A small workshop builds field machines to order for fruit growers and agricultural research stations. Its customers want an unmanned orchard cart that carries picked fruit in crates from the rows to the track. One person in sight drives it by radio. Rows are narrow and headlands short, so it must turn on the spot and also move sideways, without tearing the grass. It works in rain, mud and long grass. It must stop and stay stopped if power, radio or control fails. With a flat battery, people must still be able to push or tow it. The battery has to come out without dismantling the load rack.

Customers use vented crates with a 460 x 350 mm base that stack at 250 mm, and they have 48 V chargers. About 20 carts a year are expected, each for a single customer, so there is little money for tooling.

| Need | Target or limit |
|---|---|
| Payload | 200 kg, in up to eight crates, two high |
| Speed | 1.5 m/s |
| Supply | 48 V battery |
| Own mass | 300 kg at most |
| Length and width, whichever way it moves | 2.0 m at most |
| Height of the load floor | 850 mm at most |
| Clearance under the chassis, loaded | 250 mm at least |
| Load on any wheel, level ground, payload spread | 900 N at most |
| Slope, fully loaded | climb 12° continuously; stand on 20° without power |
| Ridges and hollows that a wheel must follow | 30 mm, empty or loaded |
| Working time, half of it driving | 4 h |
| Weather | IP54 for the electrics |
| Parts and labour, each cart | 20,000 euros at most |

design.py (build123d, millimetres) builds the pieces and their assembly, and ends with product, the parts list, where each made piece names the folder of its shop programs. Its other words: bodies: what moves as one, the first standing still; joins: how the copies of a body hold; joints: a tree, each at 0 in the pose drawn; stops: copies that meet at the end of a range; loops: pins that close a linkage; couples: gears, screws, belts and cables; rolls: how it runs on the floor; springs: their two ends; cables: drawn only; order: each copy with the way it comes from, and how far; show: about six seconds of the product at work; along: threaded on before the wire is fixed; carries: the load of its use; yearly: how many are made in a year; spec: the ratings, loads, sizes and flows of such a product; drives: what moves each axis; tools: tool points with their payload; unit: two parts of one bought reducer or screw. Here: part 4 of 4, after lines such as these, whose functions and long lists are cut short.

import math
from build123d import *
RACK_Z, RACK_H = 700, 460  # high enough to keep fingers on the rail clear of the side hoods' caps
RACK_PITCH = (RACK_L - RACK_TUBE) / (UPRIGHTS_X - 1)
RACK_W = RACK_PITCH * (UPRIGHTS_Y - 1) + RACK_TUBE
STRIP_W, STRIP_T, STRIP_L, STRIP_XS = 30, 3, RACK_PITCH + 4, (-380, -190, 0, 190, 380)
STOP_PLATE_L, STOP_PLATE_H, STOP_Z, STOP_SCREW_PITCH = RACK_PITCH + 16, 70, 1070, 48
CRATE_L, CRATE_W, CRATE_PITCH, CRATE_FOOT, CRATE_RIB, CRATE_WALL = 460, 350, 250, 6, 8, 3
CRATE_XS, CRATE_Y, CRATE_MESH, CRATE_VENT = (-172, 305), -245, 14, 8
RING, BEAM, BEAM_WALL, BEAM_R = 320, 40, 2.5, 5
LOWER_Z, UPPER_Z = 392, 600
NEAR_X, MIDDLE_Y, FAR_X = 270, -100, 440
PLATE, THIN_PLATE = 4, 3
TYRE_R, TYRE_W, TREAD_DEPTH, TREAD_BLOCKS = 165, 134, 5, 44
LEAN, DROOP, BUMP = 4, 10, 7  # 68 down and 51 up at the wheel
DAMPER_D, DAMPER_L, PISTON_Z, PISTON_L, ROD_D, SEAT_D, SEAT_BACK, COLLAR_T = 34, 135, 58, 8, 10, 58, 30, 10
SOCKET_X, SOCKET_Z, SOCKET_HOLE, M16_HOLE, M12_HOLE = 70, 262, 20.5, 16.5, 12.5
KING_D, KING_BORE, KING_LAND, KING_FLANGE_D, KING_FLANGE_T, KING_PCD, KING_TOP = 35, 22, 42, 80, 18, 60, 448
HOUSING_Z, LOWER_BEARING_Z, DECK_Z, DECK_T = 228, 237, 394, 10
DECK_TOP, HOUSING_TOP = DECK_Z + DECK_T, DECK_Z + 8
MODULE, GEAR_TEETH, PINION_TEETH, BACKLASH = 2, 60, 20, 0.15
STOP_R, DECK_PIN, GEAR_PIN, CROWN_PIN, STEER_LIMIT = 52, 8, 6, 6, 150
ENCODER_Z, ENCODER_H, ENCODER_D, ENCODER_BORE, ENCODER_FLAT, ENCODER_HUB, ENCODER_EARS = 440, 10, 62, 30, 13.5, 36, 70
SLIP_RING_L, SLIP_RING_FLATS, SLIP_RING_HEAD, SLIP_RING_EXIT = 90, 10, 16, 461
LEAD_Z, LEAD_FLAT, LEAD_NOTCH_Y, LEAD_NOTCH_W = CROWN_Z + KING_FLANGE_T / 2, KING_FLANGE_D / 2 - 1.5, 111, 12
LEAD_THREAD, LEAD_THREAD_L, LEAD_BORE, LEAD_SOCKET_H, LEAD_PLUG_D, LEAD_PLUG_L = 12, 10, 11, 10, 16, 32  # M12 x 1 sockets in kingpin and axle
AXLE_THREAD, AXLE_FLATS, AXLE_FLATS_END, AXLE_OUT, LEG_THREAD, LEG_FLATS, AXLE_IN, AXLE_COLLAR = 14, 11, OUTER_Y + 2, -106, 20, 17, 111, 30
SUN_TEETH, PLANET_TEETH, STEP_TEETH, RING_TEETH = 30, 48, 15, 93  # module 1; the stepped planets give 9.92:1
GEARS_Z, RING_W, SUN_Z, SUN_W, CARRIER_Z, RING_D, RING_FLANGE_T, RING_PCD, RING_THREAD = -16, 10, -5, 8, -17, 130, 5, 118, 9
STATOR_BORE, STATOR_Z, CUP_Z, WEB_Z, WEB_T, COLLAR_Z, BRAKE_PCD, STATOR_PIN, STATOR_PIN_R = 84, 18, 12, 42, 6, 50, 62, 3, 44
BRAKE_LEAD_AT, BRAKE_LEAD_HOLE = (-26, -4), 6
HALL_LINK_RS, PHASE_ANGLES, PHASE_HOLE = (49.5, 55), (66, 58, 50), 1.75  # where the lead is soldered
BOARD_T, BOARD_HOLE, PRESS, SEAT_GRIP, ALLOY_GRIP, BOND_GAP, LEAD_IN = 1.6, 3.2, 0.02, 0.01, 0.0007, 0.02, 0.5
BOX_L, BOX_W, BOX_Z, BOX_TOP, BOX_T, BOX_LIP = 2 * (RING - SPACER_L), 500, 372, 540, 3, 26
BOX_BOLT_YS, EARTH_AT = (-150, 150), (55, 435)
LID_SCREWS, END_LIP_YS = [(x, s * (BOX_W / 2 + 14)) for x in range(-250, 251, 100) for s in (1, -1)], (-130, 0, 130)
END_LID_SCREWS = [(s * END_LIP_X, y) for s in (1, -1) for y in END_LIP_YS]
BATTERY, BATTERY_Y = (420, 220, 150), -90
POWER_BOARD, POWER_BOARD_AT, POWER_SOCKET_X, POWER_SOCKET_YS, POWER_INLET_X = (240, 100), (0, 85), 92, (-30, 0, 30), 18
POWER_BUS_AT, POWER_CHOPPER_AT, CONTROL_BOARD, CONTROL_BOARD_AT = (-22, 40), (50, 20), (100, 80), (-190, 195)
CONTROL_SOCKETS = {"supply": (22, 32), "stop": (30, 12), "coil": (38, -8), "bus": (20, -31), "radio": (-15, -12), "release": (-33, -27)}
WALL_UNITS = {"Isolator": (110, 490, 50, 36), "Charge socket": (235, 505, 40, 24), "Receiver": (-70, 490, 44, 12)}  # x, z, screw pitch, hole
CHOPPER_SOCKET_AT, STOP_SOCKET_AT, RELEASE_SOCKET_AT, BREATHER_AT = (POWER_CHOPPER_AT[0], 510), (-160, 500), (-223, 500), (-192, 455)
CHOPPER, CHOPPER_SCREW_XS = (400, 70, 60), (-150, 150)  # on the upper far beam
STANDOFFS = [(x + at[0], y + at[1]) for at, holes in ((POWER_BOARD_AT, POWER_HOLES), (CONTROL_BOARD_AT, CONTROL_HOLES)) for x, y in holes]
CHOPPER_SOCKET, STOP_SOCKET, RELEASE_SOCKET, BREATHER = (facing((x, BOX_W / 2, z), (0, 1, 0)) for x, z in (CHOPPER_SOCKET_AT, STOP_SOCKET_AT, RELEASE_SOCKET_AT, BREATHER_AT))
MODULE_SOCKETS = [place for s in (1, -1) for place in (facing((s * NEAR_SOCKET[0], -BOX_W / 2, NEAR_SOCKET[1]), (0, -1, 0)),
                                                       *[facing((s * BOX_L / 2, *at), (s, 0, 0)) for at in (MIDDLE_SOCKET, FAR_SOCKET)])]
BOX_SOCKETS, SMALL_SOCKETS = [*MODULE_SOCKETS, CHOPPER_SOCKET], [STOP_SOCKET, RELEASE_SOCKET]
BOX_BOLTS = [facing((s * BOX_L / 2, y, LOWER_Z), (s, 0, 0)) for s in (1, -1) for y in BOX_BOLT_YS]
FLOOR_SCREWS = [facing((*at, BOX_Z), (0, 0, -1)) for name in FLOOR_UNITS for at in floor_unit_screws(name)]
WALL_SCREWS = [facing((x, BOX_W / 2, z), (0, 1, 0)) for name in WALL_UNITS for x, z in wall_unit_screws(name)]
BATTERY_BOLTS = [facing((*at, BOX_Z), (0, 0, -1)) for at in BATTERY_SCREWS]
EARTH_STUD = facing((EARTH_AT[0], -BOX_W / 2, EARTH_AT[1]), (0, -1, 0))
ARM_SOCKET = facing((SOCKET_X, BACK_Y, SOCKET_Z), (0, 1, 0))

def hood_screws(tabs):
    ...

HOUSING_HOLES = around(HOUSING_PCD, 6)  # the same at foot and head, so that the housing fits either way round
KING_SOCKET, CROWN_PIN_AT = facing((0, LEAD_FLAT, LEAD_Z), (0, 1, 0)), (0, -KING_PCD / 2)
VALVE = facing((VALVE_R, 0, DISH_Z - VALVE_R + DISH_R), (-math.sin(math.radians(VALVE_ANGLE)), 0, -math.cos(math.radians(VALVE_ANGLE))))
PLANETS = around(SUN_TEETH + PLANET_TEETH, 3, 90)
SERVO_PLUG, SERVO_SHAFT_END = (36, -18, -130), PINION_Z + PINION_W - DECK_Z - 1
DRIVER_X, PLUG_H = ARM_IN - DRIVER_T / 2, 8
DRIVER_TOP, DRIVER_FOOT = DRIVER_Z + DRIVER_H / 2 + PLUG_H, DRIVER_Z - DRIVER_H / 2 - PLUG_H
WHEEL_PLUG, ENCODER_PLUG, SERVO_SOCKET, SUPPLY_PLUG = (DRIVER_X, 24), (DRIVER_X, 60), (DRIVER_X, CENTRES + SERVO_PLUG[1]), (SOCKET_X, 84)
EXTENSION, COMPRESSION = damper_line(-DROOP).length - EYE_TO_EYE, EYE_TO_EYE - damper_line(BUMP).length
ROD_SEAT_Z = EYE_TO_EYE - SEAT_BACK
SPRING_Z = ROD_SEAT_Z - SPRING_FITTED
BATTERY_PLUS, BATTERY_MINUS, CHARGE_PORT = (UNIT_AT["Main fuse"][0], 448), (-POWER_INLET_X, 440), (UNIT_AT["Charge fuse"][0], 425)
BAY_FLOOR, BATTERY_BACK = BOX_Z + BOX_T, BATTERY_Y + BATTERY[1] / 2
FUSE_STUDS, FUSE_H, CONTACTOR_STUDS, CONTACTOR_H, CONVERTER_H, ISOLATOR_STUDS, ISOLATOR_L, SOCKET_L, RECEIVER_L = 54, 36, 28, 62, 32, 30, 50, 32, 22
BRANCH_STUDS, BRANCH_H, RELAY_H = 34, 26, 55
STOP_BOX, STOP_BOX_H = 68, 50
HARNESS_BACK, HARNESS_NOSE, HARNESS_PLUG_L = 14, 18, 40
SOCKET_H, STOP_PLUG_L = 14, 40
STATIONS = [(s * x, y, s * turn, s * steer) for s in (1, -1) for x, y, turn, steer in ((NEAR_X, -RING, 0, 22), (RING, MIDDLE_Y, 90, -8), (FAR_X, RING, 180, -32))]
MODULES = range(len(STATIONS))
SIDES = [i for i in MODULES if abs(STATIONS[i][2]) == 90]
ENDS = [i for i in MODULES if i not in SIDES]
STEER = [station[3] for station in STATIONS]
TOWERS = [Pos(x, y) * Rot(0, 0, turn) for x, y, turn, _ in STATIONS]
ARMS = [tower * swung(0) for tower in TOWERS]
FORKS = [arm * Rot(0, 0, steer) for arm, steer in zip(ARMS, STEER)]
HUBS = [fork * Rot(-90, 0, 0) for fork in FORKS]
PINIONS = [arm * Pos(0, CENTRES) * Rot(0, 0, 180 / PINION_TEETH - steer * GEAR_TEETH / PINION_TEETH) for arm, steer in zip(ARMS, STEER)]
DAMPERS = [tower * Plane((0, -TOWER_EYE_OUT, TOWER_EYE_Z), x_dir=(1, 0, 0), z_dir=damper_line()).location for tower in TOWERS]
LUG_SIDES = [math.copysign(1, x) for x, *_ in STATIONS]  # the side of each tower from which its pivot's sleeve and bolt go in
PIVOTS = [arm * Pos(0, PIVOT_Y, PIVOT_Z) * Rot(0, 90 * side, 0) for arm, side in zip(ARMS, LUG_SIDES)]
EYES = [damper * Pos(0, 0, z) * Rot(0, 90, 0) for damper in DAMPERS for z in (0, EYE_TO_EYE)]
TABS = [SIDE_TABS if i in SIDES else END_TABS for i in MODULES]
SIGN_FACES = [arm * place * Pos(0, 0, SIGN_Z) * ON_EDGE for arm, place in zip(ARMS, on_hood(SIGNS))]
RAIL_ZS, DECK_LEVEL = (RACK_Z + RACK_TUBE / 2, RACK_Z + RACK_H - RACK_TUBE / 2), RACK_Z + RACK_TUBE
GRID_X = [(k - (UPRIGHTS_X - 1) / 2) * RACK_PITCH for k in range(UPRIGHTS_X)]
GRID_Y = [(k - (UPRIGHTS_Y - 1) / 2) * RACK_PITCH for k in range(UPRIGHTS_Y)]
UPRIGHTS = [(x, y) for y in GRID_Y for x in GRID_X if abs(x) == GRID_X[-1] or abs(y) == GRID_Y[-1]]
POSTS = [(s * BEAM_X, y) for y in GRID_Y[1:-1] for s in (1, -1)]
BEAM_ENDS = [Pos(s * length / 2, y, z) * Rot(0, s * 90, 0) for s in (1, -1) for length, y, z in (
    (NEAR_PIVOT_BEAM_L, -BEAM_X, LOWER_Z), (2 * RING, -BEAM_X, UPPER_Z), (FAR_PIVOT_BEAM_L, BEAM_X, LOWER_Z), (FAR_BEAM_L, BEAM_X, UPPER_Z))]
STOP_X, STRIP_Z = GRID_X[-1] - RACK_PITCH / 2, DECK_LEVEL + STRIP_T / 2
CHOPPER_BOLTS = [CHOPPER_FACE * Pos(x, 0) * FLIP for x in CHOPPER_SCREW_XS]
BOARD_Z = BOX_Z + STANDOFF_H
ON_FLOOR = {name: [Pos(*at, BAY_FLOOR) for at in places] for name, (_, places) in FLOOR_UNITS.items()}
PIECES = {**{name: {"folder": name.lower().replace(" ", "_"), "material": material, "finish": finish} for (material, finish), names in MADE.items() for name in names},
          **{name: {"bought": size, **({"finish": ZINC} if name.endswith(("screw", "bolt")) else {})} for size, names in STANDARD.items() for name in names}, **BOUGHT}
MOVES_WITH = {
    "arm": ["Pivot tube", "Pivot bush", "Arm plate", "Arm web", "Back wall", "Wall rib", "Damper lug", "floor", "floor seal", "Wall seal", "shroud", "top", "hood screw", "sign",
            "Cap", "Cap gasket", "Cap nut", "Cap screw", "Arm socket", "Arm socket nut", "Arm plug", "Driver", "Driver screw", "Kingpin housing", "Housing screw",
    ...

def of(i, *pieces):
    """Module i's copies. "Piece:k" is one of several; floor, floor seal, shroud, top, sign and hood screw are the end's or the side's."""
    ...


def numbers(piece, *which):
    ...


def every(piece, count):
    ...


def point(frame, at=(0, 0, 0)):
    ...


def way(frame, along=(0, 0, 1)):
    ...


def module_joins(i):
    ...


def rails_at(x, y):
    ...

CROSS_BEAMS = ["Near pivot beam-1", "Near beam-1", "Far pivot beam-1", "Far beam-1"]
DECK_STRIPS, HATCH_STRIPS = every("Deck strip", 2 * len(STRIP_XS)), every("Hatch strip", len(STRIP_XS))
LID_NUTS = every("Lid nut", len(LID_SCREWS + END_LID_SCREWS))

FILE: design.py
FRAME_JOINS = [
    *[[f"Long rail-{a + level}", f"Short rail-{b + level}", "weld"] for level in (0, 2) for a in (1, 2) for b in (1, 2)],  # steel is MAG welded, aluminium TIG
    *[[f"Upright-{k + 1}", rail, "weld"] for k, at in enumerate(UPRIGHTS) for rail in rails_at(*at)],
    *[[bar, rail, "weld"] for bar in every("Floor bar", 2) for rail in numbers("Short rail", 1, 2)],
    *[[strip, bar, "weld"] for k, strip in enumerate(DECK_STRIPS) for bar in (f"Floor bar-{k // len(STRIP_XS) + 1}", f"Long rail-{2 - k // len(STRIP_XS)}")],
    *[[strip, "Hatch bar-1", "weld"] for strip in HATCH_STRIPS],
    *[[f"Stop plate-{1 + (x > 0)}", f"Upright-{k + 1}", "weld"] for k, (x, y) in enumerate(UPRIGHTS) if y == GRID_Y[-1] and abs(x) > RACK_PITCH],
    *[[f"{side} beam-{k}", end, "weld"] for level, side in enumerate(("Box", "Side")) for k in (1, 2) for end in CROSS_BEAMS[level::2]],
    *[[f"Box spacer-{k + 1}", tube, "weld"] for k, tube in enumerate(numbers("Box beam", 1, 1, 2, 2) + numbers("Far beam", 1, 1))],
    *[[f"Rack post-{k + 1}", f"Side beam-{k % 2 + 1}", "weld"] for k in range(len(POSTS))],
    ["Tow eye-1", "Far pivot beam-1", "weld"],
    *[[f"Tube plug-{k + 1}", CROSS_BEAMS[k % len(CROSS_BEAMS)], "press"] for k in range(len(BEAM_ENDS))],
    *[[*pair, "weld"] for k in (1, 2) for pair in ((f"Box end-{k}", "Belly box-1"), (f"Box lip-{k}", f"Box end-{k}"), (f"Box lip-{k}", "Belly box-1"))],
    *[[copy, "Belly box-1", "press"] for copy in LID_NUTS[:len(LID_SCREWS)] + every("Standoff", len(STANDOFFS))],
    *[[nut, f"Box lip-{k // len(END_LIP_YS) + 1}", "press"] for k, nut in enumerate(LID_NUTS[len(LID_SCREWS):])],
    *[["Lid gasket-1", seat, "glue"] for seat in ("Belly box-1", *every("Box lip", 2))],
    *[[f"Crate-{k + 1}", strip, "rests"] for k, at in enumerate(CRATE_XS) for strips in (DECK_STRIPS, HATCH_STRIPS) for strip, x in zip(strips, STRIP_XS) if abs(x - at) < CRATE_L / 2],
    ["Crate-3", "Crate-1", "rests"], ["Crate-4", "Crate-2", "rests"],
]


def module_joints(i):
    n, across = i + 1, way(TOWERS[i], (-1, 0, 0))

    def joint(name, on, moves, frame, axis, kind="hinge", **more):
        return {"name": f"{name} {n}", "type": kind, "on": on if on == "frame" else f"{on} {n}", "moves": f"{moves} {n}", "at": point(frame), "axis": axis, **more}

    return [joint("swing", "frame", "arm", PIVOTS[i], across, range=[-DROOP, BUMP], holds_by="load"),
            joint("damper eye", "frame", "damper", DAMPERS[i], across),
            joint("stroke", "damper", "rod", DAMPERS[i] * Pos(0, 0, PISTON_Z), way(DAMPERS[i]), "slide", range=[-COMPRESSION, EXTENSION]),
            joint("steer", "arm", "fork", ARMS[i] * Pos(0, 0, (LOWER_BEARING_Z + HOUSING_TOP) / 2), way(ARMS[i]), range=[-STEER_LIMIT - STEER[i], STEER_LIMIT - STEER[i]]),
            joint("servo", "arm", "pinion", PINIONS[i] * Pos(0, 0, DECK_Z), way(ARMS[i])),
            joint("drive", "fork", "wheel", HUBS[i], way(HUBS[i])),
            joint("motor", "fork", "rotor", HUBS[i], way(HUBS[i])),
            *[joint(f"pin {letter}", "fork", f"planet {letter}", HUBS[i] * Pos(*at, SUN_Z), way(HUBS[i])) for letter, at in zip("abc", PLANETS)]]


# Order of assembly
X, Y, Z, MINUS_X, MINUS_Y, MINUS_Z = (1, 0, 0), (0, 1, 0), (0, 0, 1), (-1, 0, 0), (0, -1, 0), (0, 0, -1)


def put(names, along=None, travel=0, frame=Location()):
    return {"put": names, **({"from": way(frame, along), "travel": travel} if along else {})}


def guided(names, frame, *moves):
    """Copies that come round a corner; the moves lead from their place outward."""
    return {"put": names, "path": [way(frame, move) for move in moves]}


def module_order(i):
    """Motor, wheel, fork, arm and hood are built aside, and hung on the chassis as one module."""
    n = i + 1

    def steps(frame, *listed):
        return [put([c for p in pieces.split(" + ") for c in ([f"{p} {n}"] if p[0] == "@" else of(i, p))], *how, frame=frame) for pieces, *how in listed]

    deck_screws = lambda first, count: " + ".join(f"Deck screw:{first + k}" for k in range(count))
    groups = {
        "stator": steps(HUBS[i], ("Stator carrier",), ("Stator pin", Z, 15), ("Stator", MINUS_Z, 45), ("Brake + Brake disc", MINUS_Z, 40), ("Brake screw", Z, 20),
                        ("Brake seal", MINUS_Z, 15), ("Hall board", Z, 20), ("Hall screw", Z, 15)),
        "rotor set": steps(HUBS[i], ("Rotor hub",), ("Rotor bearing inner:0 + Rotor bearing outer:0", MINUS_Z, 15), ("Rotor bearing inner:1 + Rotor bearing outer:1", Z, 15),
                           ("Rotor", MINUS_Z, 45), ("Sun gear", MINUS_Z, 15), ("Sun screw", MINUS_Z, 30)),
        "motor core": steps(HUBS[i], ("Axle",), ("Axle socket", Z, 15), ("Stator key", Y, 15), ("@stator", MINUS_Z, 170), ("@rotor set", MINUS_Z, 165), ("Rotor spacer", MINUS_Z, 120),
                            ("Carrier key:0", X, 25), ("Carrier key:1", MINUS_X, 25), ("Planet carrier + Planet", MINUS_Z, 120), ("Wave washer", Z, 65)),
        "cover": steps(HUBS[i], ("Hub cover",), ("Cover bearing inner + Cover bearing outer", MINUS_Z, 45), ("Cover seal", Z, 15), ("Cover O-ring", MINUS_Z, 10)),
        "driven wheel": steps(HUBS[i], ("Rim",), ("Rim bearing inner + Rim bearing outer", Z, 110), ("Bearing clip", Z, 100), ("Hub seal", MINUS_Z, 15), ("Ring gear", Z, 80),
                              ("Ring screw", Z, 85))
        + steps(HUBS[i] * VALVE, ("Valve", Z, 30))
        + steps(HUBS[i], ("@motor core", Z, 180), ("@cover", Z, 80), ("Cover screw", Z, 30), ("Axle sleeve", MINUS_Z, 70), ("Leg sleeve", Z, 45),
                ("Tyre", Z, 195), ("Side ring", Z, 85), ("Lock ring", Z, 80)),
        "fork weldment": steps(FORKS[i], ("Fork crown",), ("Fork leg", MINUS_Z, 40), ("Fork bar", MINUS_Z, 40), ("Dropout", MINUS_Z, 50), ("Fork gusset:0 + Fork gusset:3", X, 10),
                               ("Fork gusset:1 + Fork gusset:2", MINUS_X, 10), ("Torque nut", MINUS_Y, 10)),
        "arm weldment": steps(ARMS[i], ("floor",), ("Back wall", Z, 30), ("Wall rib", Y, 30), ("Arm plate:0", MINUS_X, 10), ("Arm plate:1", X, 10), ("Damper lug", Y, 30),
                              ("Arm web", MINUS_Z, 60), ("Pivot tube", X, 200))
        + steps(PIVOTS[i], ("Pivot bush:0", MINUS_Z, 25), ("Pivot bush:1", Z, 25)),
        "bearing unit": steps(ARMS[i], ("Kingpin housing",), ("Kingpin bearing inner:0 + Kingpin bearing outer:0", MINUS_Z, 35), ("Kingpin spacer", Z, 160),
                              ("Kingpin bearing inner:1 + Kingpin bearing outer:1", Z, 25), ("Kingpin seal", MINUS_Z, 15)),
        "wired kingpin": steps(FORKS[i], ("Kingpin",), ("Slip ring + Slip ring head", Z, 100), ("Kingpin socket", Y, 15), ("Core plug", MINUS_Z, 15), ("Crown pin", MINUS_Z, 20)),
        "steering drive": steps(ARMS[i], ("Drive deck",), ("Deck pin", Z, 20), ("Steering servo + Servo shaft", MINUS_Z, 45), (deck_screws(len(HOUSING_HOLES), 4), Z, 30),
                                ("Pinion", Z, 40), ("Pinion washer", Z, 10), ("Pinion screw", Z, 20)),
        "gear with pin": steps(ARMS[i], ("Steering gear",), ("Gear pin", MINUS_Z, 30)),
        "hood": steps(ARMS[i], ("shroud",), ("top", Z, 20), ("Cap nut", MINUS_Z, 10), ("Cap gasket", Z, 10), ("Cap", Z, 20), ("Cap screw", Z, 25))
        + steps(SIGN_FACES[i], ("sign", Z, 20)),
        "module": steps(ARMS[i], ("@arm weldment",), ("floor seal", Z, 220), ("Wall seal", Z, 220), ("Arm socket", MINUS_Y, 30), ("Arm socket nut", Y, 20), ("@bearing unit", Z, 240),
                        ("Housing screw", MINUS_Z, 25), ("@wired kingpin", MINUS_Z, 250), ("Driver", Z, 160), ("Driver screw", X, 15), ("@steering drive", Z, 230),
                        (deck_screws(0, len(HOUSING_HOLES)), Z, 80), ("Tie shim", Z, 65), ("Tie washer", Y, 30), ("Tie screw", Y, 45))
        + steps(FORKS[i], ("Kingpin key", Y, 12), ("@gear with pin", Z, 75), ("Kingpin nut", Z, 50), ("Encoder bracket", Z, 70), ("Bracket screw", Z, 55), ("Encoder + Encoder hub", Z, 40),
                ("Encoder screw", Z, 30))
        + steps(ARMS[i], ("Ring stay", MINUS_X, 20), ("Stay screw", Z, 25))
        + steps(FORKS[i], ("@fork weldment", MINUS_Z, 30), ("Crown screw", MINUS_Z, 45), ("@driven wheel", MINUS_Z, 200), ("Axle washer", MINUS_Y, 30), ("Axle nut", MINUS_Y, 30),
                ("Torque arm", Y, 50), ("Torque screw", Y, 55), ("Leg nut", Y, 45), ("Axle plug", Y, 30), ("Kingpin plug", Y, 20), ("@hood", Z, 240))
        + [step for k, place in enumerate(hood_screws(TABS[i])) for step in steps(ARMS[i] * place, (f"hood screw:{k}", Z, 15))],
        "coil-over": steps(DAMPERS[i], ("Damper body + Damper rod + Bump rubber",), ("Spring", MINUS_Z, 200), ("Spring collar", MINUS_Z, 60)),
    }
    mounting = (steps(TOWERS[i], ("@module", MINUS_Y, 100))
                + steps(PIVOTS[i], ("Pivot sleeve", Z, 215), ("Pivot washer:0", Z, 10), ("Pivot bolt", Z, 245), ("Pivot washer:1", MINUS_Z, 25), ("Pivot nut", MINUS_Z, 30))
                + [guided([f"@coil-over {n}"], TOWERS[i], (0, 0, 80), (0, 20, 10), (0, 0, 150))]
                + steps(TOWERS[i], ("Damper bolt:0", X, 50), ("Damper nut:0", MINUS_X, 20))
                + [guided(of(i, piece), ARMS[i], first, (0, 20, 0), (0, 0, 300)) for piece, first in (("Damper bolt:1", (60, 0, 0)), ("Damper nut:1", (-20, 0, 0)), ("Arm plug", (0, 10, 0)))])
    return [{"group": f"{name} {n}", "steps": listed} for name, listed in groups.items()] + mounting


def each_from(piece, places, travel):
    """Copies that face the same way go in together."""
    by_way = {}
    for k, place in enumerate(places):
        by_way.setdefault(tuple(round(v, 6) for v in way(place)), []).append(f"{piece}-{k + 1}")
    return [put(names, direction, travel) for direction, names in by_way.items()]


def from_inside(piece, places, travel):
    """Copies that are lowered into the belly box, past its lips, and pushed outward into place."""
    return [guided([f"{piece}-{k + 1}"], Location(), way(place, (0, 0, -travel)), (-math.copysign(30, place.position.X), 0, 60), (0, 0, 250)) for k, place in enumerate(places)]


def sealed(place, places):
    """Screws that pass the belly box's wall, each on its bonded seal."""
    return each_from(f"{place} seal washer", places, 10) + each_from(f"{place} screw", places, 20)


ORDER = [
    put(every("Box beam", 2)), put(["Near pivot beam-1"], MINUS_Y, 50), put(["Far pivot beam-1"], Y, 50), put([c for i in MODULES for c in of(i, "Tower plate")], Z, 60),
    put(every("Side beam", 2), Z, 60), put(["Near beam-1", "Far beam-1"], Z, 60), put(["Tow eye-1"], Y, 20),
    # The lugs are welded on a gauge bar, and the bare belly box is offered up to set the spacers for welding; neither jig is listed
    put([c for i in MODULES for c in of(i, "Pivot lug", "Clamp lug")], MINUS_Z, 50),
    put(every("Rack post", len(POSTS)), Z, 20), *each_from("Box spacer", BOX_BOLTS + CHOPPER_BOLTS, 50), *each_from("Tube plug", BEAM_ENDS, 20),
    {"group": "power bay", "steps": [
        put(["Belly box-1"]), put(every("Standoff", len(STANDOFFS)), MINUS_Z, 15), put(["Box end-1"], X, 10), put(["Box end-2"], MINUS_X, 10), put(every("Box lip", 2), Z, 10),
        put(LID_NUTS, Z, 10), *sealed("Earth", [EARTH_STUD]), put(["Earth nut-1"], Y, 20),
        put([c for name, places in ON_FLOOR.items() for c in every(name, len(places))], Z, 170), *sealed("Floor", FLOOR_SCREWS),
        put(["Power board-1", "Control board-1"], Z, 170), put(every("Board screw", len(STANDOFFS)), Z, 160), put(["Lid gasket-1"], Z, 10)]},
    put(["@power bay"], MINUS_Z, 200), *each_from("Box bolt", BOX_BOLTS, 60),
    guided([f"{name}-1" for name in WALL_UNITS], Location(), (0, -90, 0), (-20, 0, 0), (0, 0, 250)), *sealed("Wall", WALL_SCREWS), *from_inside("Box seal washer", BOX_BOLTS, 15),
    *from_inside("Box nut", BOX_BOLTS, 15), *from_inside("Box socket", BOX_SOCKETS, 25), *each_from("Box socket nut", BOX_SOCKETS, 20),
    put(["Stop socket-1", "Release socket-1", "Breather-1"], Y, 15), put(every("Box gland nut", len(SMALL_SOCKETS)) + ["Breather nut-1"], MINUS_Y, 15),
    put(["Chopper-1"], Y, 20), *each_from("Chopper screw", CHOPPER_BOLTS, 60), *each_from("Box plug", BOX_SOCKETS, 20),
    *[step for i in MODULES for step in module_order(i)],
    {"group": "rack", "steps": [
        put(numbers("Long rail", 1, 2)), put(numbers("Short rail", 1, 2), Z, 40), put(every("Floor bar", 2), Z, 40), put(DECK_STRIPS, Z, 20),
        put(every("Upright", len(UPRIGHTS)), Z, 20), put(numbers("Long rail", 3, 4), Z, 20), put(numbers("Short rail", 3, 4), Z, 40), put(every("Stop plate", 2), Y, 20),
        put(every("Stop box", 2) + every("Stop button", 2), Y, 20), put(every("Stop box screw", 4), MINUS_Y, 20)]},
    put(["@rack"], Z, 50), put(numbers("Rack screw", 1, 2, 5, 6), Z, 50), put(["Stop plug-1"], Y, 20),
    # The battery goes in and out through the hatch, with the rack in place
    put(["Battery-1"], Z, 800), *sealed("Battery", BATTERY_BOLTS),
    {"put": ["Box lid-1"], "path": [[0, 0, 3], [0, 620, 0]]}, put(every("Lid seal washer", len(END_LID_SCREWS)), Z, 10), put(every("Lid screw", len(LID_NUTS)), Z, 20),
    {"group": "hatch", "steps": [put(["Hatch bar-1"]), put(HATCH_STRIPS, Z, 20)]},
    put(["@hatch"], Z, 470), put(numbers("Rack screw", 3, 4), Z, 50), put(numbers("Crate", 1, 2), Z, 450), put(numbers("Crate", 3, 4), Z, 200),
]


# They are tied to frame and fork every 150; the ties and the ring terminals are left off
def run(body, corners, radius, frame=Location()):
    """Points and directions along straight runs with round bends."""
    corners = [Vector(c) for c in corners]
    ways = [(b - a).normalized() for a, b in zip(corners, corners[1:])]
    stops = [(corners[0], ways[0])]
    for corner, before, after in zip(corners[1:], ways, ways[1:]):
        reach = radius * math.tan(math.radians(before.get_angle(after)) / 2)
        stops += [(corner - before * reach, before), (corner + after * reach, after)]
    stops.append((corners[-1], ways[-1]))
    kept = [stop for stop, following in zip(stops, [*stops[1:], None]) if not following or (stop[0] - following[0]).length > 1]
    return [[body, point(frame, at), way(frame, along)] for at, along in kept]


def cable(d, *runs, finish="black rubber"):
    return {"d": d, "finish": finish, "through": [stop for part in runs for stop in part]}


BOARD_TOP, TAIL_START, PLUG_END = BOARD_Z + BOARD_T, (0, 0, -BOX_T - HARNESS_BACK), (0, 0, HARNESS_NOSE + HARNESS_PLUG_L - BOX_T)

def harness(i):
    """Its tail in the belly box, the plugged cable, and its tail under the hood. The cable bows beside the spring or under it, with slack for the swing."""
    s, place, arm = LUG_SIDES[i], abs(STATIONS[i][2]) // 90, f"arm {i + 1}"
    x, y = s * POWER_SOCKET_X, POWER_BOARD_AT[1] + POWER_SOCKET_YS[(1, 0, 2)[place]]
    (start_x, start_y, z), plug = point(MODULE_SOCKETS[i], TAIL_START), Vector(point(MODULE_SOCKETS[i], PLUG_END))
    lane = start_x - 28 * s
    inside = [[(start_x, y, z)], [(lane, start_y, z), (lane, y, z)], []][place]
    out, far_x = Vector(way(TOWERS[i], MINUS_Y)), s * (FAR_X - SOCKET_X)
    bend = [[plug + out * 30], [plug + out * 18], [(far_x, plug.Y, z), (far_x, RING + 14, z)]][place]
    arm_plug = point(ARM_SOCKET, (0, 0, HARNESS_NOSE + HARNESS_PLUG_L - PLATE))
    crosses = point(TOWERS[i].inverse(), bend[-1])[0] < 0
    away, back = ((0, -18, -18), (-50, 0, 0)) if crosses else ((0, -25, 25), (0, 0, 50))
    bow, foot = Vector(bend[-1]) + Vector(way(TOWERS[i], away)), Vector(arm_plug) + Vector(0, 33, 0)
    return [
        cable(9, run("frame", [(start_x, start_y, z), *inside, (x, y, z), (x, y, BOARD_TOP)], 27)),
        cable(10, run("frame", [plug, *bend, bow], 30), run(arm, [foot + Vector(back), foot, arm_plug], 30, ARMS[i])),
        cable(9, run(arm, [point(ARM_SOCKET, (0, 0, -PLATE - HARNESS_BACK)), (*SUPPLY_PLUG, SOCKET_Z), (*SUPPLY_PLUG, DRIVER_FOOT)], 27, ARMS[i])),
    ]


def module_cables(i):
    arm, fork, hall_top = f"arm {i + 1}", f"fork {i + 1}", WEB_Z + WEB_T + BOARD_T
    out = Vector(*WHEEL_PLUG).normalized()
    over = lambda r, z: (out.X * r, out.Y * r, z)
    reach, riser, ring_foot = math.hypot(*WHEEL_PLUG), AXLE_IN + LEAD_SOCKET_H + LEAD_PLUG_D / 2, KING_TOP - SLIP_RING_L
    servo_plug = (SERVO_PLUG[0], SERVO_SOCKET[1], DECK_Z + SERVO_PLUG[2])
    toward = Vector(*ENCODER_PLUG).normalized() * ENCODER_D / 2
    return [
        *harness(i),
        # The wheel's eleven cores are a loose bundle inside axle and kingpin, and a jacketed, plugged lead up the leg and along the top of the crown
        cable(7, run(fork, [(0, HALL_LINK_RS[0], hall_top + 3.6), (0, -1.8, hall_top + 3.6), (0, -1.8, AXLE_IN - 8)], 21, HUBS[i])),
        cable(8.5, run(fork, [(0, riser, LEAD_PLUG_L), (0, riser, LEAD_Z), point(KING_SOCKET, (0, 0, LEAD_SOCKET_H + LEAD_PLUG_L))], 26, FORKS[i])),
        cable(7, run(fork, [point(KING_SOCKET, (0, 0, -8)), (0, -6, LEAD_Z), (0, -6, ring_foot)], 21, FORKS[i])),
        cable(7, run(arm, [over(SLIP_RING_HEAD / 2, SLIP_RING_EXIT), over(30, SLIP_RING_EXIT), over(reach, DRIVER_TOP + 16), over(reach, DRIVER_TOP)], 21, ARMS[i])),
        cable(3, run(fork, [(12, 52, hall_top + 1.5), (40, 34, hall_top + 1.5), (49, 22, hall_top + 1.5), (52, 0, WEB_Z + 3.5)], 10, HUBS[i]), finish="yellow plastic"),
        cable(2, run(fork, [(-32, 39, hall_top + 1), (-42, 32, hall_top + 1), (-49, 22, hall_top + 1), (-52, 0, WEB_Z + 3.5)], 10, HUBS[i]), finish="grey plastic"),
        cable(2, run(fork, [(-10, 50, hall_top + 1), (-9, 23, hall_top + 1), (-22, 11, hall_top + 1), (*BRAKE_LEAD_AT, hall_top + 1), (*BRAKE_LEAD_AT, WEB_Z)], 6.5, HUBS[i]), finish="red plastic"),
        cable(7, run(arm, [servo_plug, (*SERVO_SOCKET, servo_plug[2]), (*SERVO_SOCKET, DRIVER_FOOT)], 24, ARMS[i]), finish="orange plastic"),
        cable(4, run(arm, [(toward.X, toward.Y, ENCODER_Z + 5), (*ENCODER_PLUG, ENCODER_Z + 5), (*ENCODER_PLUG, DRIVER_TOP)], 16, ARMS[i]), finish="grey plastic"),
    ]


def arch(start, end, top, d, finish="black rubber"):
    """From one upright terminal over to another."""
    return cable(d, run("frame", [start, (*start[:2], top), (*end[:2], top), end], 3.2 * d), finish=finish)


def terminal(name, x, y, height, copy=0):
    """A point on a unit that stands on the belly box's floor."""
    return tuple(point(ON_FLOOR[name][copy], (x, y, height)))


def wire(d, *corners, finish="black rubber"):
    return cable(d, run("frame", corners, 3.1 * d), finish=finish)


CONTROL_PLUGS = {name: (CONTROL_BOARD_AT[0] + x, CONTROL_BOARD_AT[1] + y, BOARD_TOP) for name, (x, y) in CONTROL_SOCKETS.items()}


def supply_cables():
    (knob_x, knob_z, *_), (charge_x, charge_z, *_), _ = WALL_UNITS.values()
    wall, plugs, inlet_y, red = BOX_W / 2 - BOX_T, BATTERY_BACK + PLUG_H, POWER_BOARD_AT[1], "red plastic"
    (fuse_in, fuse_out), (tap_in, tap_out), (charge_in, charge_out) = ([terminal(name, 0, s * studs / 2, height) for s in (-1, 1)] for name, studs, height in (
        ("Main fuse", FUSE_STUDS, FUSE_H), ("Converter fuse", BRANCH_STUDS, BRANCH_H), ("Charge fuse", BRANCH_STUDS, BRANCH_H)))
    first_in, first_out, second_out, second_in = (terminal("Contactor", 0, s * CONTACTOR_STUDS / 2, CONTACTOR_H, copy) for copy in (0, 1) for s in (-1, 1))
    plus_in, minus_in, supply_out = (terminal("Converter", x, y, CONVERTER_H) for x, y in ((20, 30), (20, -30), (-20, 30)))
    studs, knob_in, knob_out, over = wall - ISOLATOR_L, knob_x + ISOLATOR_STUDS / 2, knob_x - ISOLATOR_STUDS / 2, first_in[2] + 28
    behind, back, chopper_y = studs - 45, wall - 15, RING + CHOPPER[2] / 2
    tail, plug, chopper = point(CHOPPER_SOCKET, TAIL_START), point(CHOPPER_SOCKET, PLUG_END), (POWER_CHOPPER_AT[0], inlet_y + POWER_CHOPPER_AT[1])
    return [
        wire(8, (fuse_in[0], plugs, BATTERY_PLUS[1]), (*fuse_in[:2], BATTERY_PLUS[1]), fuse_in, finish=red),
        wire(8, fuse_out, (*fuse_out[:2], knob_z), (fuse_out[0], behind, knob_z), (knob_in, behind, knob_z), (knob_in, studs, knob_z), finish=red),
        wire(8, (knob_out, studs, knob_z), (*first_in[:2], knob_z), first_in, finish=red),
        arch(first_out, second_in, over, 8, red),
        arch(second_out, (POWER_INLET_X, inlet_y, BOARD_TOP), over, 8, red),
        wire(8, (BATTERY_MINUS[0], plugs, BATTERY_MINUS[1]), (-POWER_INLET_X, inlet_y, BATTERY_MINUS[1]), (-POWER_INLET_X, inlet_y, BOARD_TOP)),
        wire(6, (CHARGE_PORT[0], plugs, CHARGE_PORT[1]), (*charge_in[:2], CHARGE_PORT[1]), charge_in),
        wire(6, charge_out, (*charge_out[:2], CHARGE_PORT[1]), (charge_x, charge_out[1], CHARGE_PORT[1]), (charge_x, behind, CHARGE_PORT[1]), (charge_x, behind, charge_z),
             (charge_x, wall - SOCKET_L, charge_z)),
        arch(first_in, tap_in, over - 5, 6, red),
        wire(3, tap_out, (*tap_out[:2], plus_in[2] + 20), (tap_out[0], back, plus_in[2] + 20), (plus_in[0] + 25, back, plus_in[2] + 20), (*plus_in[:2], plus_in[2] + 20), plus_in, finish=red),
        arch((-POWER_INLET_X, inlet_y, BOARD_TOP), minus_in, minus_in[2] + 20, 3),
        arch(supply_out, CONTROL_PLUGS["supply"], supply_out[2] + 20, 4),
        arch(CONTROL_PLUGS["bus"], (POWER_BOARD_AT[0] + POWER_BUS_AT[0], inlet_y + POWER_BUS_AT[1], BOARD_TOP), supply_out[2] + 12, 5, "grey plastic"),
        wire(8, tail, (*chopper, tail[2]), (*chopper, BOARD_TOP)),
        wire(8, plug, (plug[0], chopper_y, plug[2]), (RING, chopper_y, plug[2]), (RING, chopper_y, UPPER_Z), (CHOPPER[0] / 2, chopper_y, UPPER_Z)),
        wire(3, *[(EARTH_AT[0], y, EARTH_AT[1]) for y in (15 - BOX_W / 2, BATTERY_Y - BATTERY[1] / 2)], finish="green plastic"),
    ]


def stop_cables():
    """Both channels run through the two buttons and the radio's stop to the safety relay."""
    radio_x, radio_z, *_ = WALL_UNITS["Receiver"]
    radio_y, (stop_x, stop_z), grey = BOX_W / 2 - BOX_T - RECEIVER_L, STOP_SOCKET_AT, "grey plastic"
    buttons, radio, board, mirror = (terminal("Safety relay", x, y, RELAY_H) for x, y in ((16, 40), (16, 10), (-16, 40), (16, -40)))
    coil, link, other, watch = (terminal("Contactor", x, y, CONTACTOR_H - 10, copy) for x, y, copy in ((-20, 5, 1), (20, 0, 1), (-20, 0, 0), (-18, -10, 1)))
    face, post_x, under_rack, rail = RACK_W / 2 + THIN_PLATE + 6, GRID_X[1], RACK_Z - 12, RAIL_ZS[1]
    box_x, riser_y, receiver = STOP_X - STOP_BOX / 2, RING + 8, CONTROL_PLUGS["radio"]
    return [
        wire(7, point(STOP_SOCKET, (0, 0, SOCKET_H + STOP_PLUG_L)), (stop_x, riser_y, stop_z), (post_x, riser_y, stop_z), (post_x, riser_y, under_rack), (post_x, face, under_rack),
             (post_x, face, STOP_Z - 15), (-box_x, face, STOP_Z - 15)),
        wire(7, *[(s * x, face, z) for s in (-1, 1) for x, z in [(box_x, STOP_Z + 15), (-post_x, STOP_Z + 15), (-post_x, rail)][::-s]]),
        wire(5, point(STOP_SOCKET, (0, 0, -8)), (*buttons[:2], stop_z), buttons),
        wire(4, (radio_x + 12, radio_y, radio_z), (radio_x + 12, radio[1] + 45, radio_z), (radio[0] + 20, radio[1] + 45, radio_z - 42), (*radio[:2], radio_z - 42), radio, finish=grey),
        wire(3, (radio_x, radio_y, radio_z), (radio_x, receiver[1], radio_z), (*receiver[:2], radio_z), receiver, finish=grey),
        arch(CONTROL_PLUGS["stop"], board, board[2] + 18, 4),
        arch(CONTROL_PLUGS["coil"], coil, coil[2] + 20, 4),
        arch(link, other, link[2] + 16, 4),
        arch(watch, mirror, mirror[2] + 28, 3, grey),
        wire(5, point(RELEASE_SOCKET, (0, 0, -8)), (*CONTROL_PLUGS["release"][:2], RELEASE_SOCKET_AT[1]), CONTROL_PLUGS["release"]),
    ]


SHOW_STEP = 400


def over_ridge(pair):
    """The near, the middle and the far wheels ride up in turn."""
    return {f"swing {i + 1}": (BUMP - 1) * (i % 3 == pair) for i in MODULES}


def heading(turn):
    """The steering moves that set every wheel so many degrees from the lane."""
    return {f"steer {i + 1}": (turn - STATIONS[i][2]) % 180 - 90 - STEER[i] for i in MODULES}


def rolled(distance):
    """The end wheels' turns for that way down the lane."""
    return {f"drive {i + 1}": math.copysign(math.degrees(distance / TYRE_R), -way(FORKS[i] * Rot(0, 0, heading(0)[f"steer {i + 1}"]), X)[1] * distance) for i in ENDS}


product = {
    "name": "Orchard transfer platform",
    "yearly": 20,
    "pieces": PIECES,
    "bodies": {"frame": ["Near beam-1"], **{f"{body} {i + 1}": of(i, *pieces) for i in MODULES for body, pieces in MOVES_WITH.items()}},
    "joins": FRAME_JOINS + [join for i in MODULES for join in module_joins(i)],
    "joints": [joint for i in MODULES for joint in module_joints(i)],
    "loops": [{"between": [f"rod {i + 1}", f"arm {i + 1}"], "at": point(EYES[2 * i + 1]), "axis": way(EYES[2 * i + 1])} for i in MODULES],
    "stops": [{"joint": f"swing {i + 1}", "at": end, "between": of(i, "Damper rod", "Damper body")} for i in MODULES for end in (-DROOP, BUMP)],
    "springs": [{"copy": f"Spring-{i + 1}", "from": [f"damper {i + 1}", point(DAMPERS[i], (0, 0, SPRING_Z))], "to": [f"rod {i + 1}", point(DAMPERS[i], (0, 0, ROD_SEAT_Z))]}
                for i in MODULES],
    "couples": [couple for i in MODULES for couple in (
        {"follows": f"servo {i + 1}", "drive": f"steer {i + 1}", "ratio": -GEAR_TEETH / PINION_TEETH, "between": of(i, "Pinion", "Steering gear")},
        *[{"follows": f"pin {letter} {i + 1}", "drive": f"drive {i + 1}", "ratio": RING_TEETH / STEP_TEETH, "between": of(i, f"Planet:{k}", "Ring gear"), "unit": True}
          for k, letter in enumerate("abc")],
        {"follows": f"motor {i + 1}", "drive": f"pin a {i + 1}", "ratio": -PLANET_TEETH / SUN_TEETH, "between": of(i, "Sun gear", "Planet:0"), "unit": True})],
    # Each brake holds 59 N m at its wheel, more than the drive's peak: the six hold the loaded machine on 28 degrees, and the drives climb 24 at most
    "drives": [drive for i in MODULES for drive in (
        {"joint": f"steer {i + 1}", "by": of(i, "Steering servo", "Servo shaft"), "rated": 50, "peak": 90, "speed": 60},
        {"joint": f"drive {i + 1}", "by": of(i, "Stator", "Rotor"), "rated": 35, "peak": 50, "speed": 520, "brake": True})],
    "tools": [{"on": "Hatch bar-1", "at": [0, 0, DECK_LEVEL], "payload_kg": 200}],
    "carries": [{"on": DECK_STRIPS + HATCH_STRIPS, "newtons": 2000}],
    "rolls": {"along": [0, -1, 0], "wheels": [[f"drive {i + 1}", f"Tyre-{i + 1}"] for i in SIDES]},
    # Rails: 48 V, 100 A from the battery through main fuse, isolator and two contactors in series to the power board, and by a 20 A fuse to each module
    # and to the chopper, which burns the braking energy from 60 V on, when the battery takes none;
    # 24 V, 5 A from the converter, on its own fuse ahead of the contactors, for control board, safety relay, the contactors' coils, the drivers' logic and the brakes;
    # 5 V and 3.3 V, 0.5 A on the control board for receiver, CAN transceiver and controller. The charge socket has a fuse and a diode at the battery, so its pins are dead.
    # Each module's harness (48 V, 24 V, brake, CAN) ends at its driver. The driver feeds the steering servo and reads its encoder by the servo cable, reads the
    # kingpin's encoder by the encoder cable, and reaches the wheel's three phases, Hall board and thermistor through the slip ring; the brake's rail is looped through it.
    # Two channels run through both stop buttons and the radio's stop to the safety relay, which also watches the contactors' mirror contacts. Its contacts and
    # the watchdog's relay in series feed the coils and the brakes: either cuts the 48 V, and the brakes close.
    # Behind them the brakes have a switch of their own, so that they stay closed at a start until the drives hold the machine.
    # For pushing or towing, 24 V held on the release socket opens the brakes by a diode; it can't close the contactors.
    # The boards' lamps are for service, and are seen with the lid off.
    "cables": supply_cables() + stop_cables() + [c for i in MODULES for c in module_cables(i)],
    "order": ORDER,
    "show": [{"move": heading(0), "seconds": 1.5},
             *[{"move": {"roll": SHOW_STEP * (k + 1), **rolled(SHOW_STEP * (k + 1)), **over_ridge(k)}, "seconds": 0.8, "steady": True} for k in range(4)],
             {"move": heading(90), "seconds": 1.3}],
    "spec": {"grams": 249000, "volts": 48,  # the mass is an estimate: 243 kg empty and four crates
             "loads": [{"joint": "steer 1", "newton_metres": 90}, {"joint": "drive 1", "newton_metres": 50}]},
}
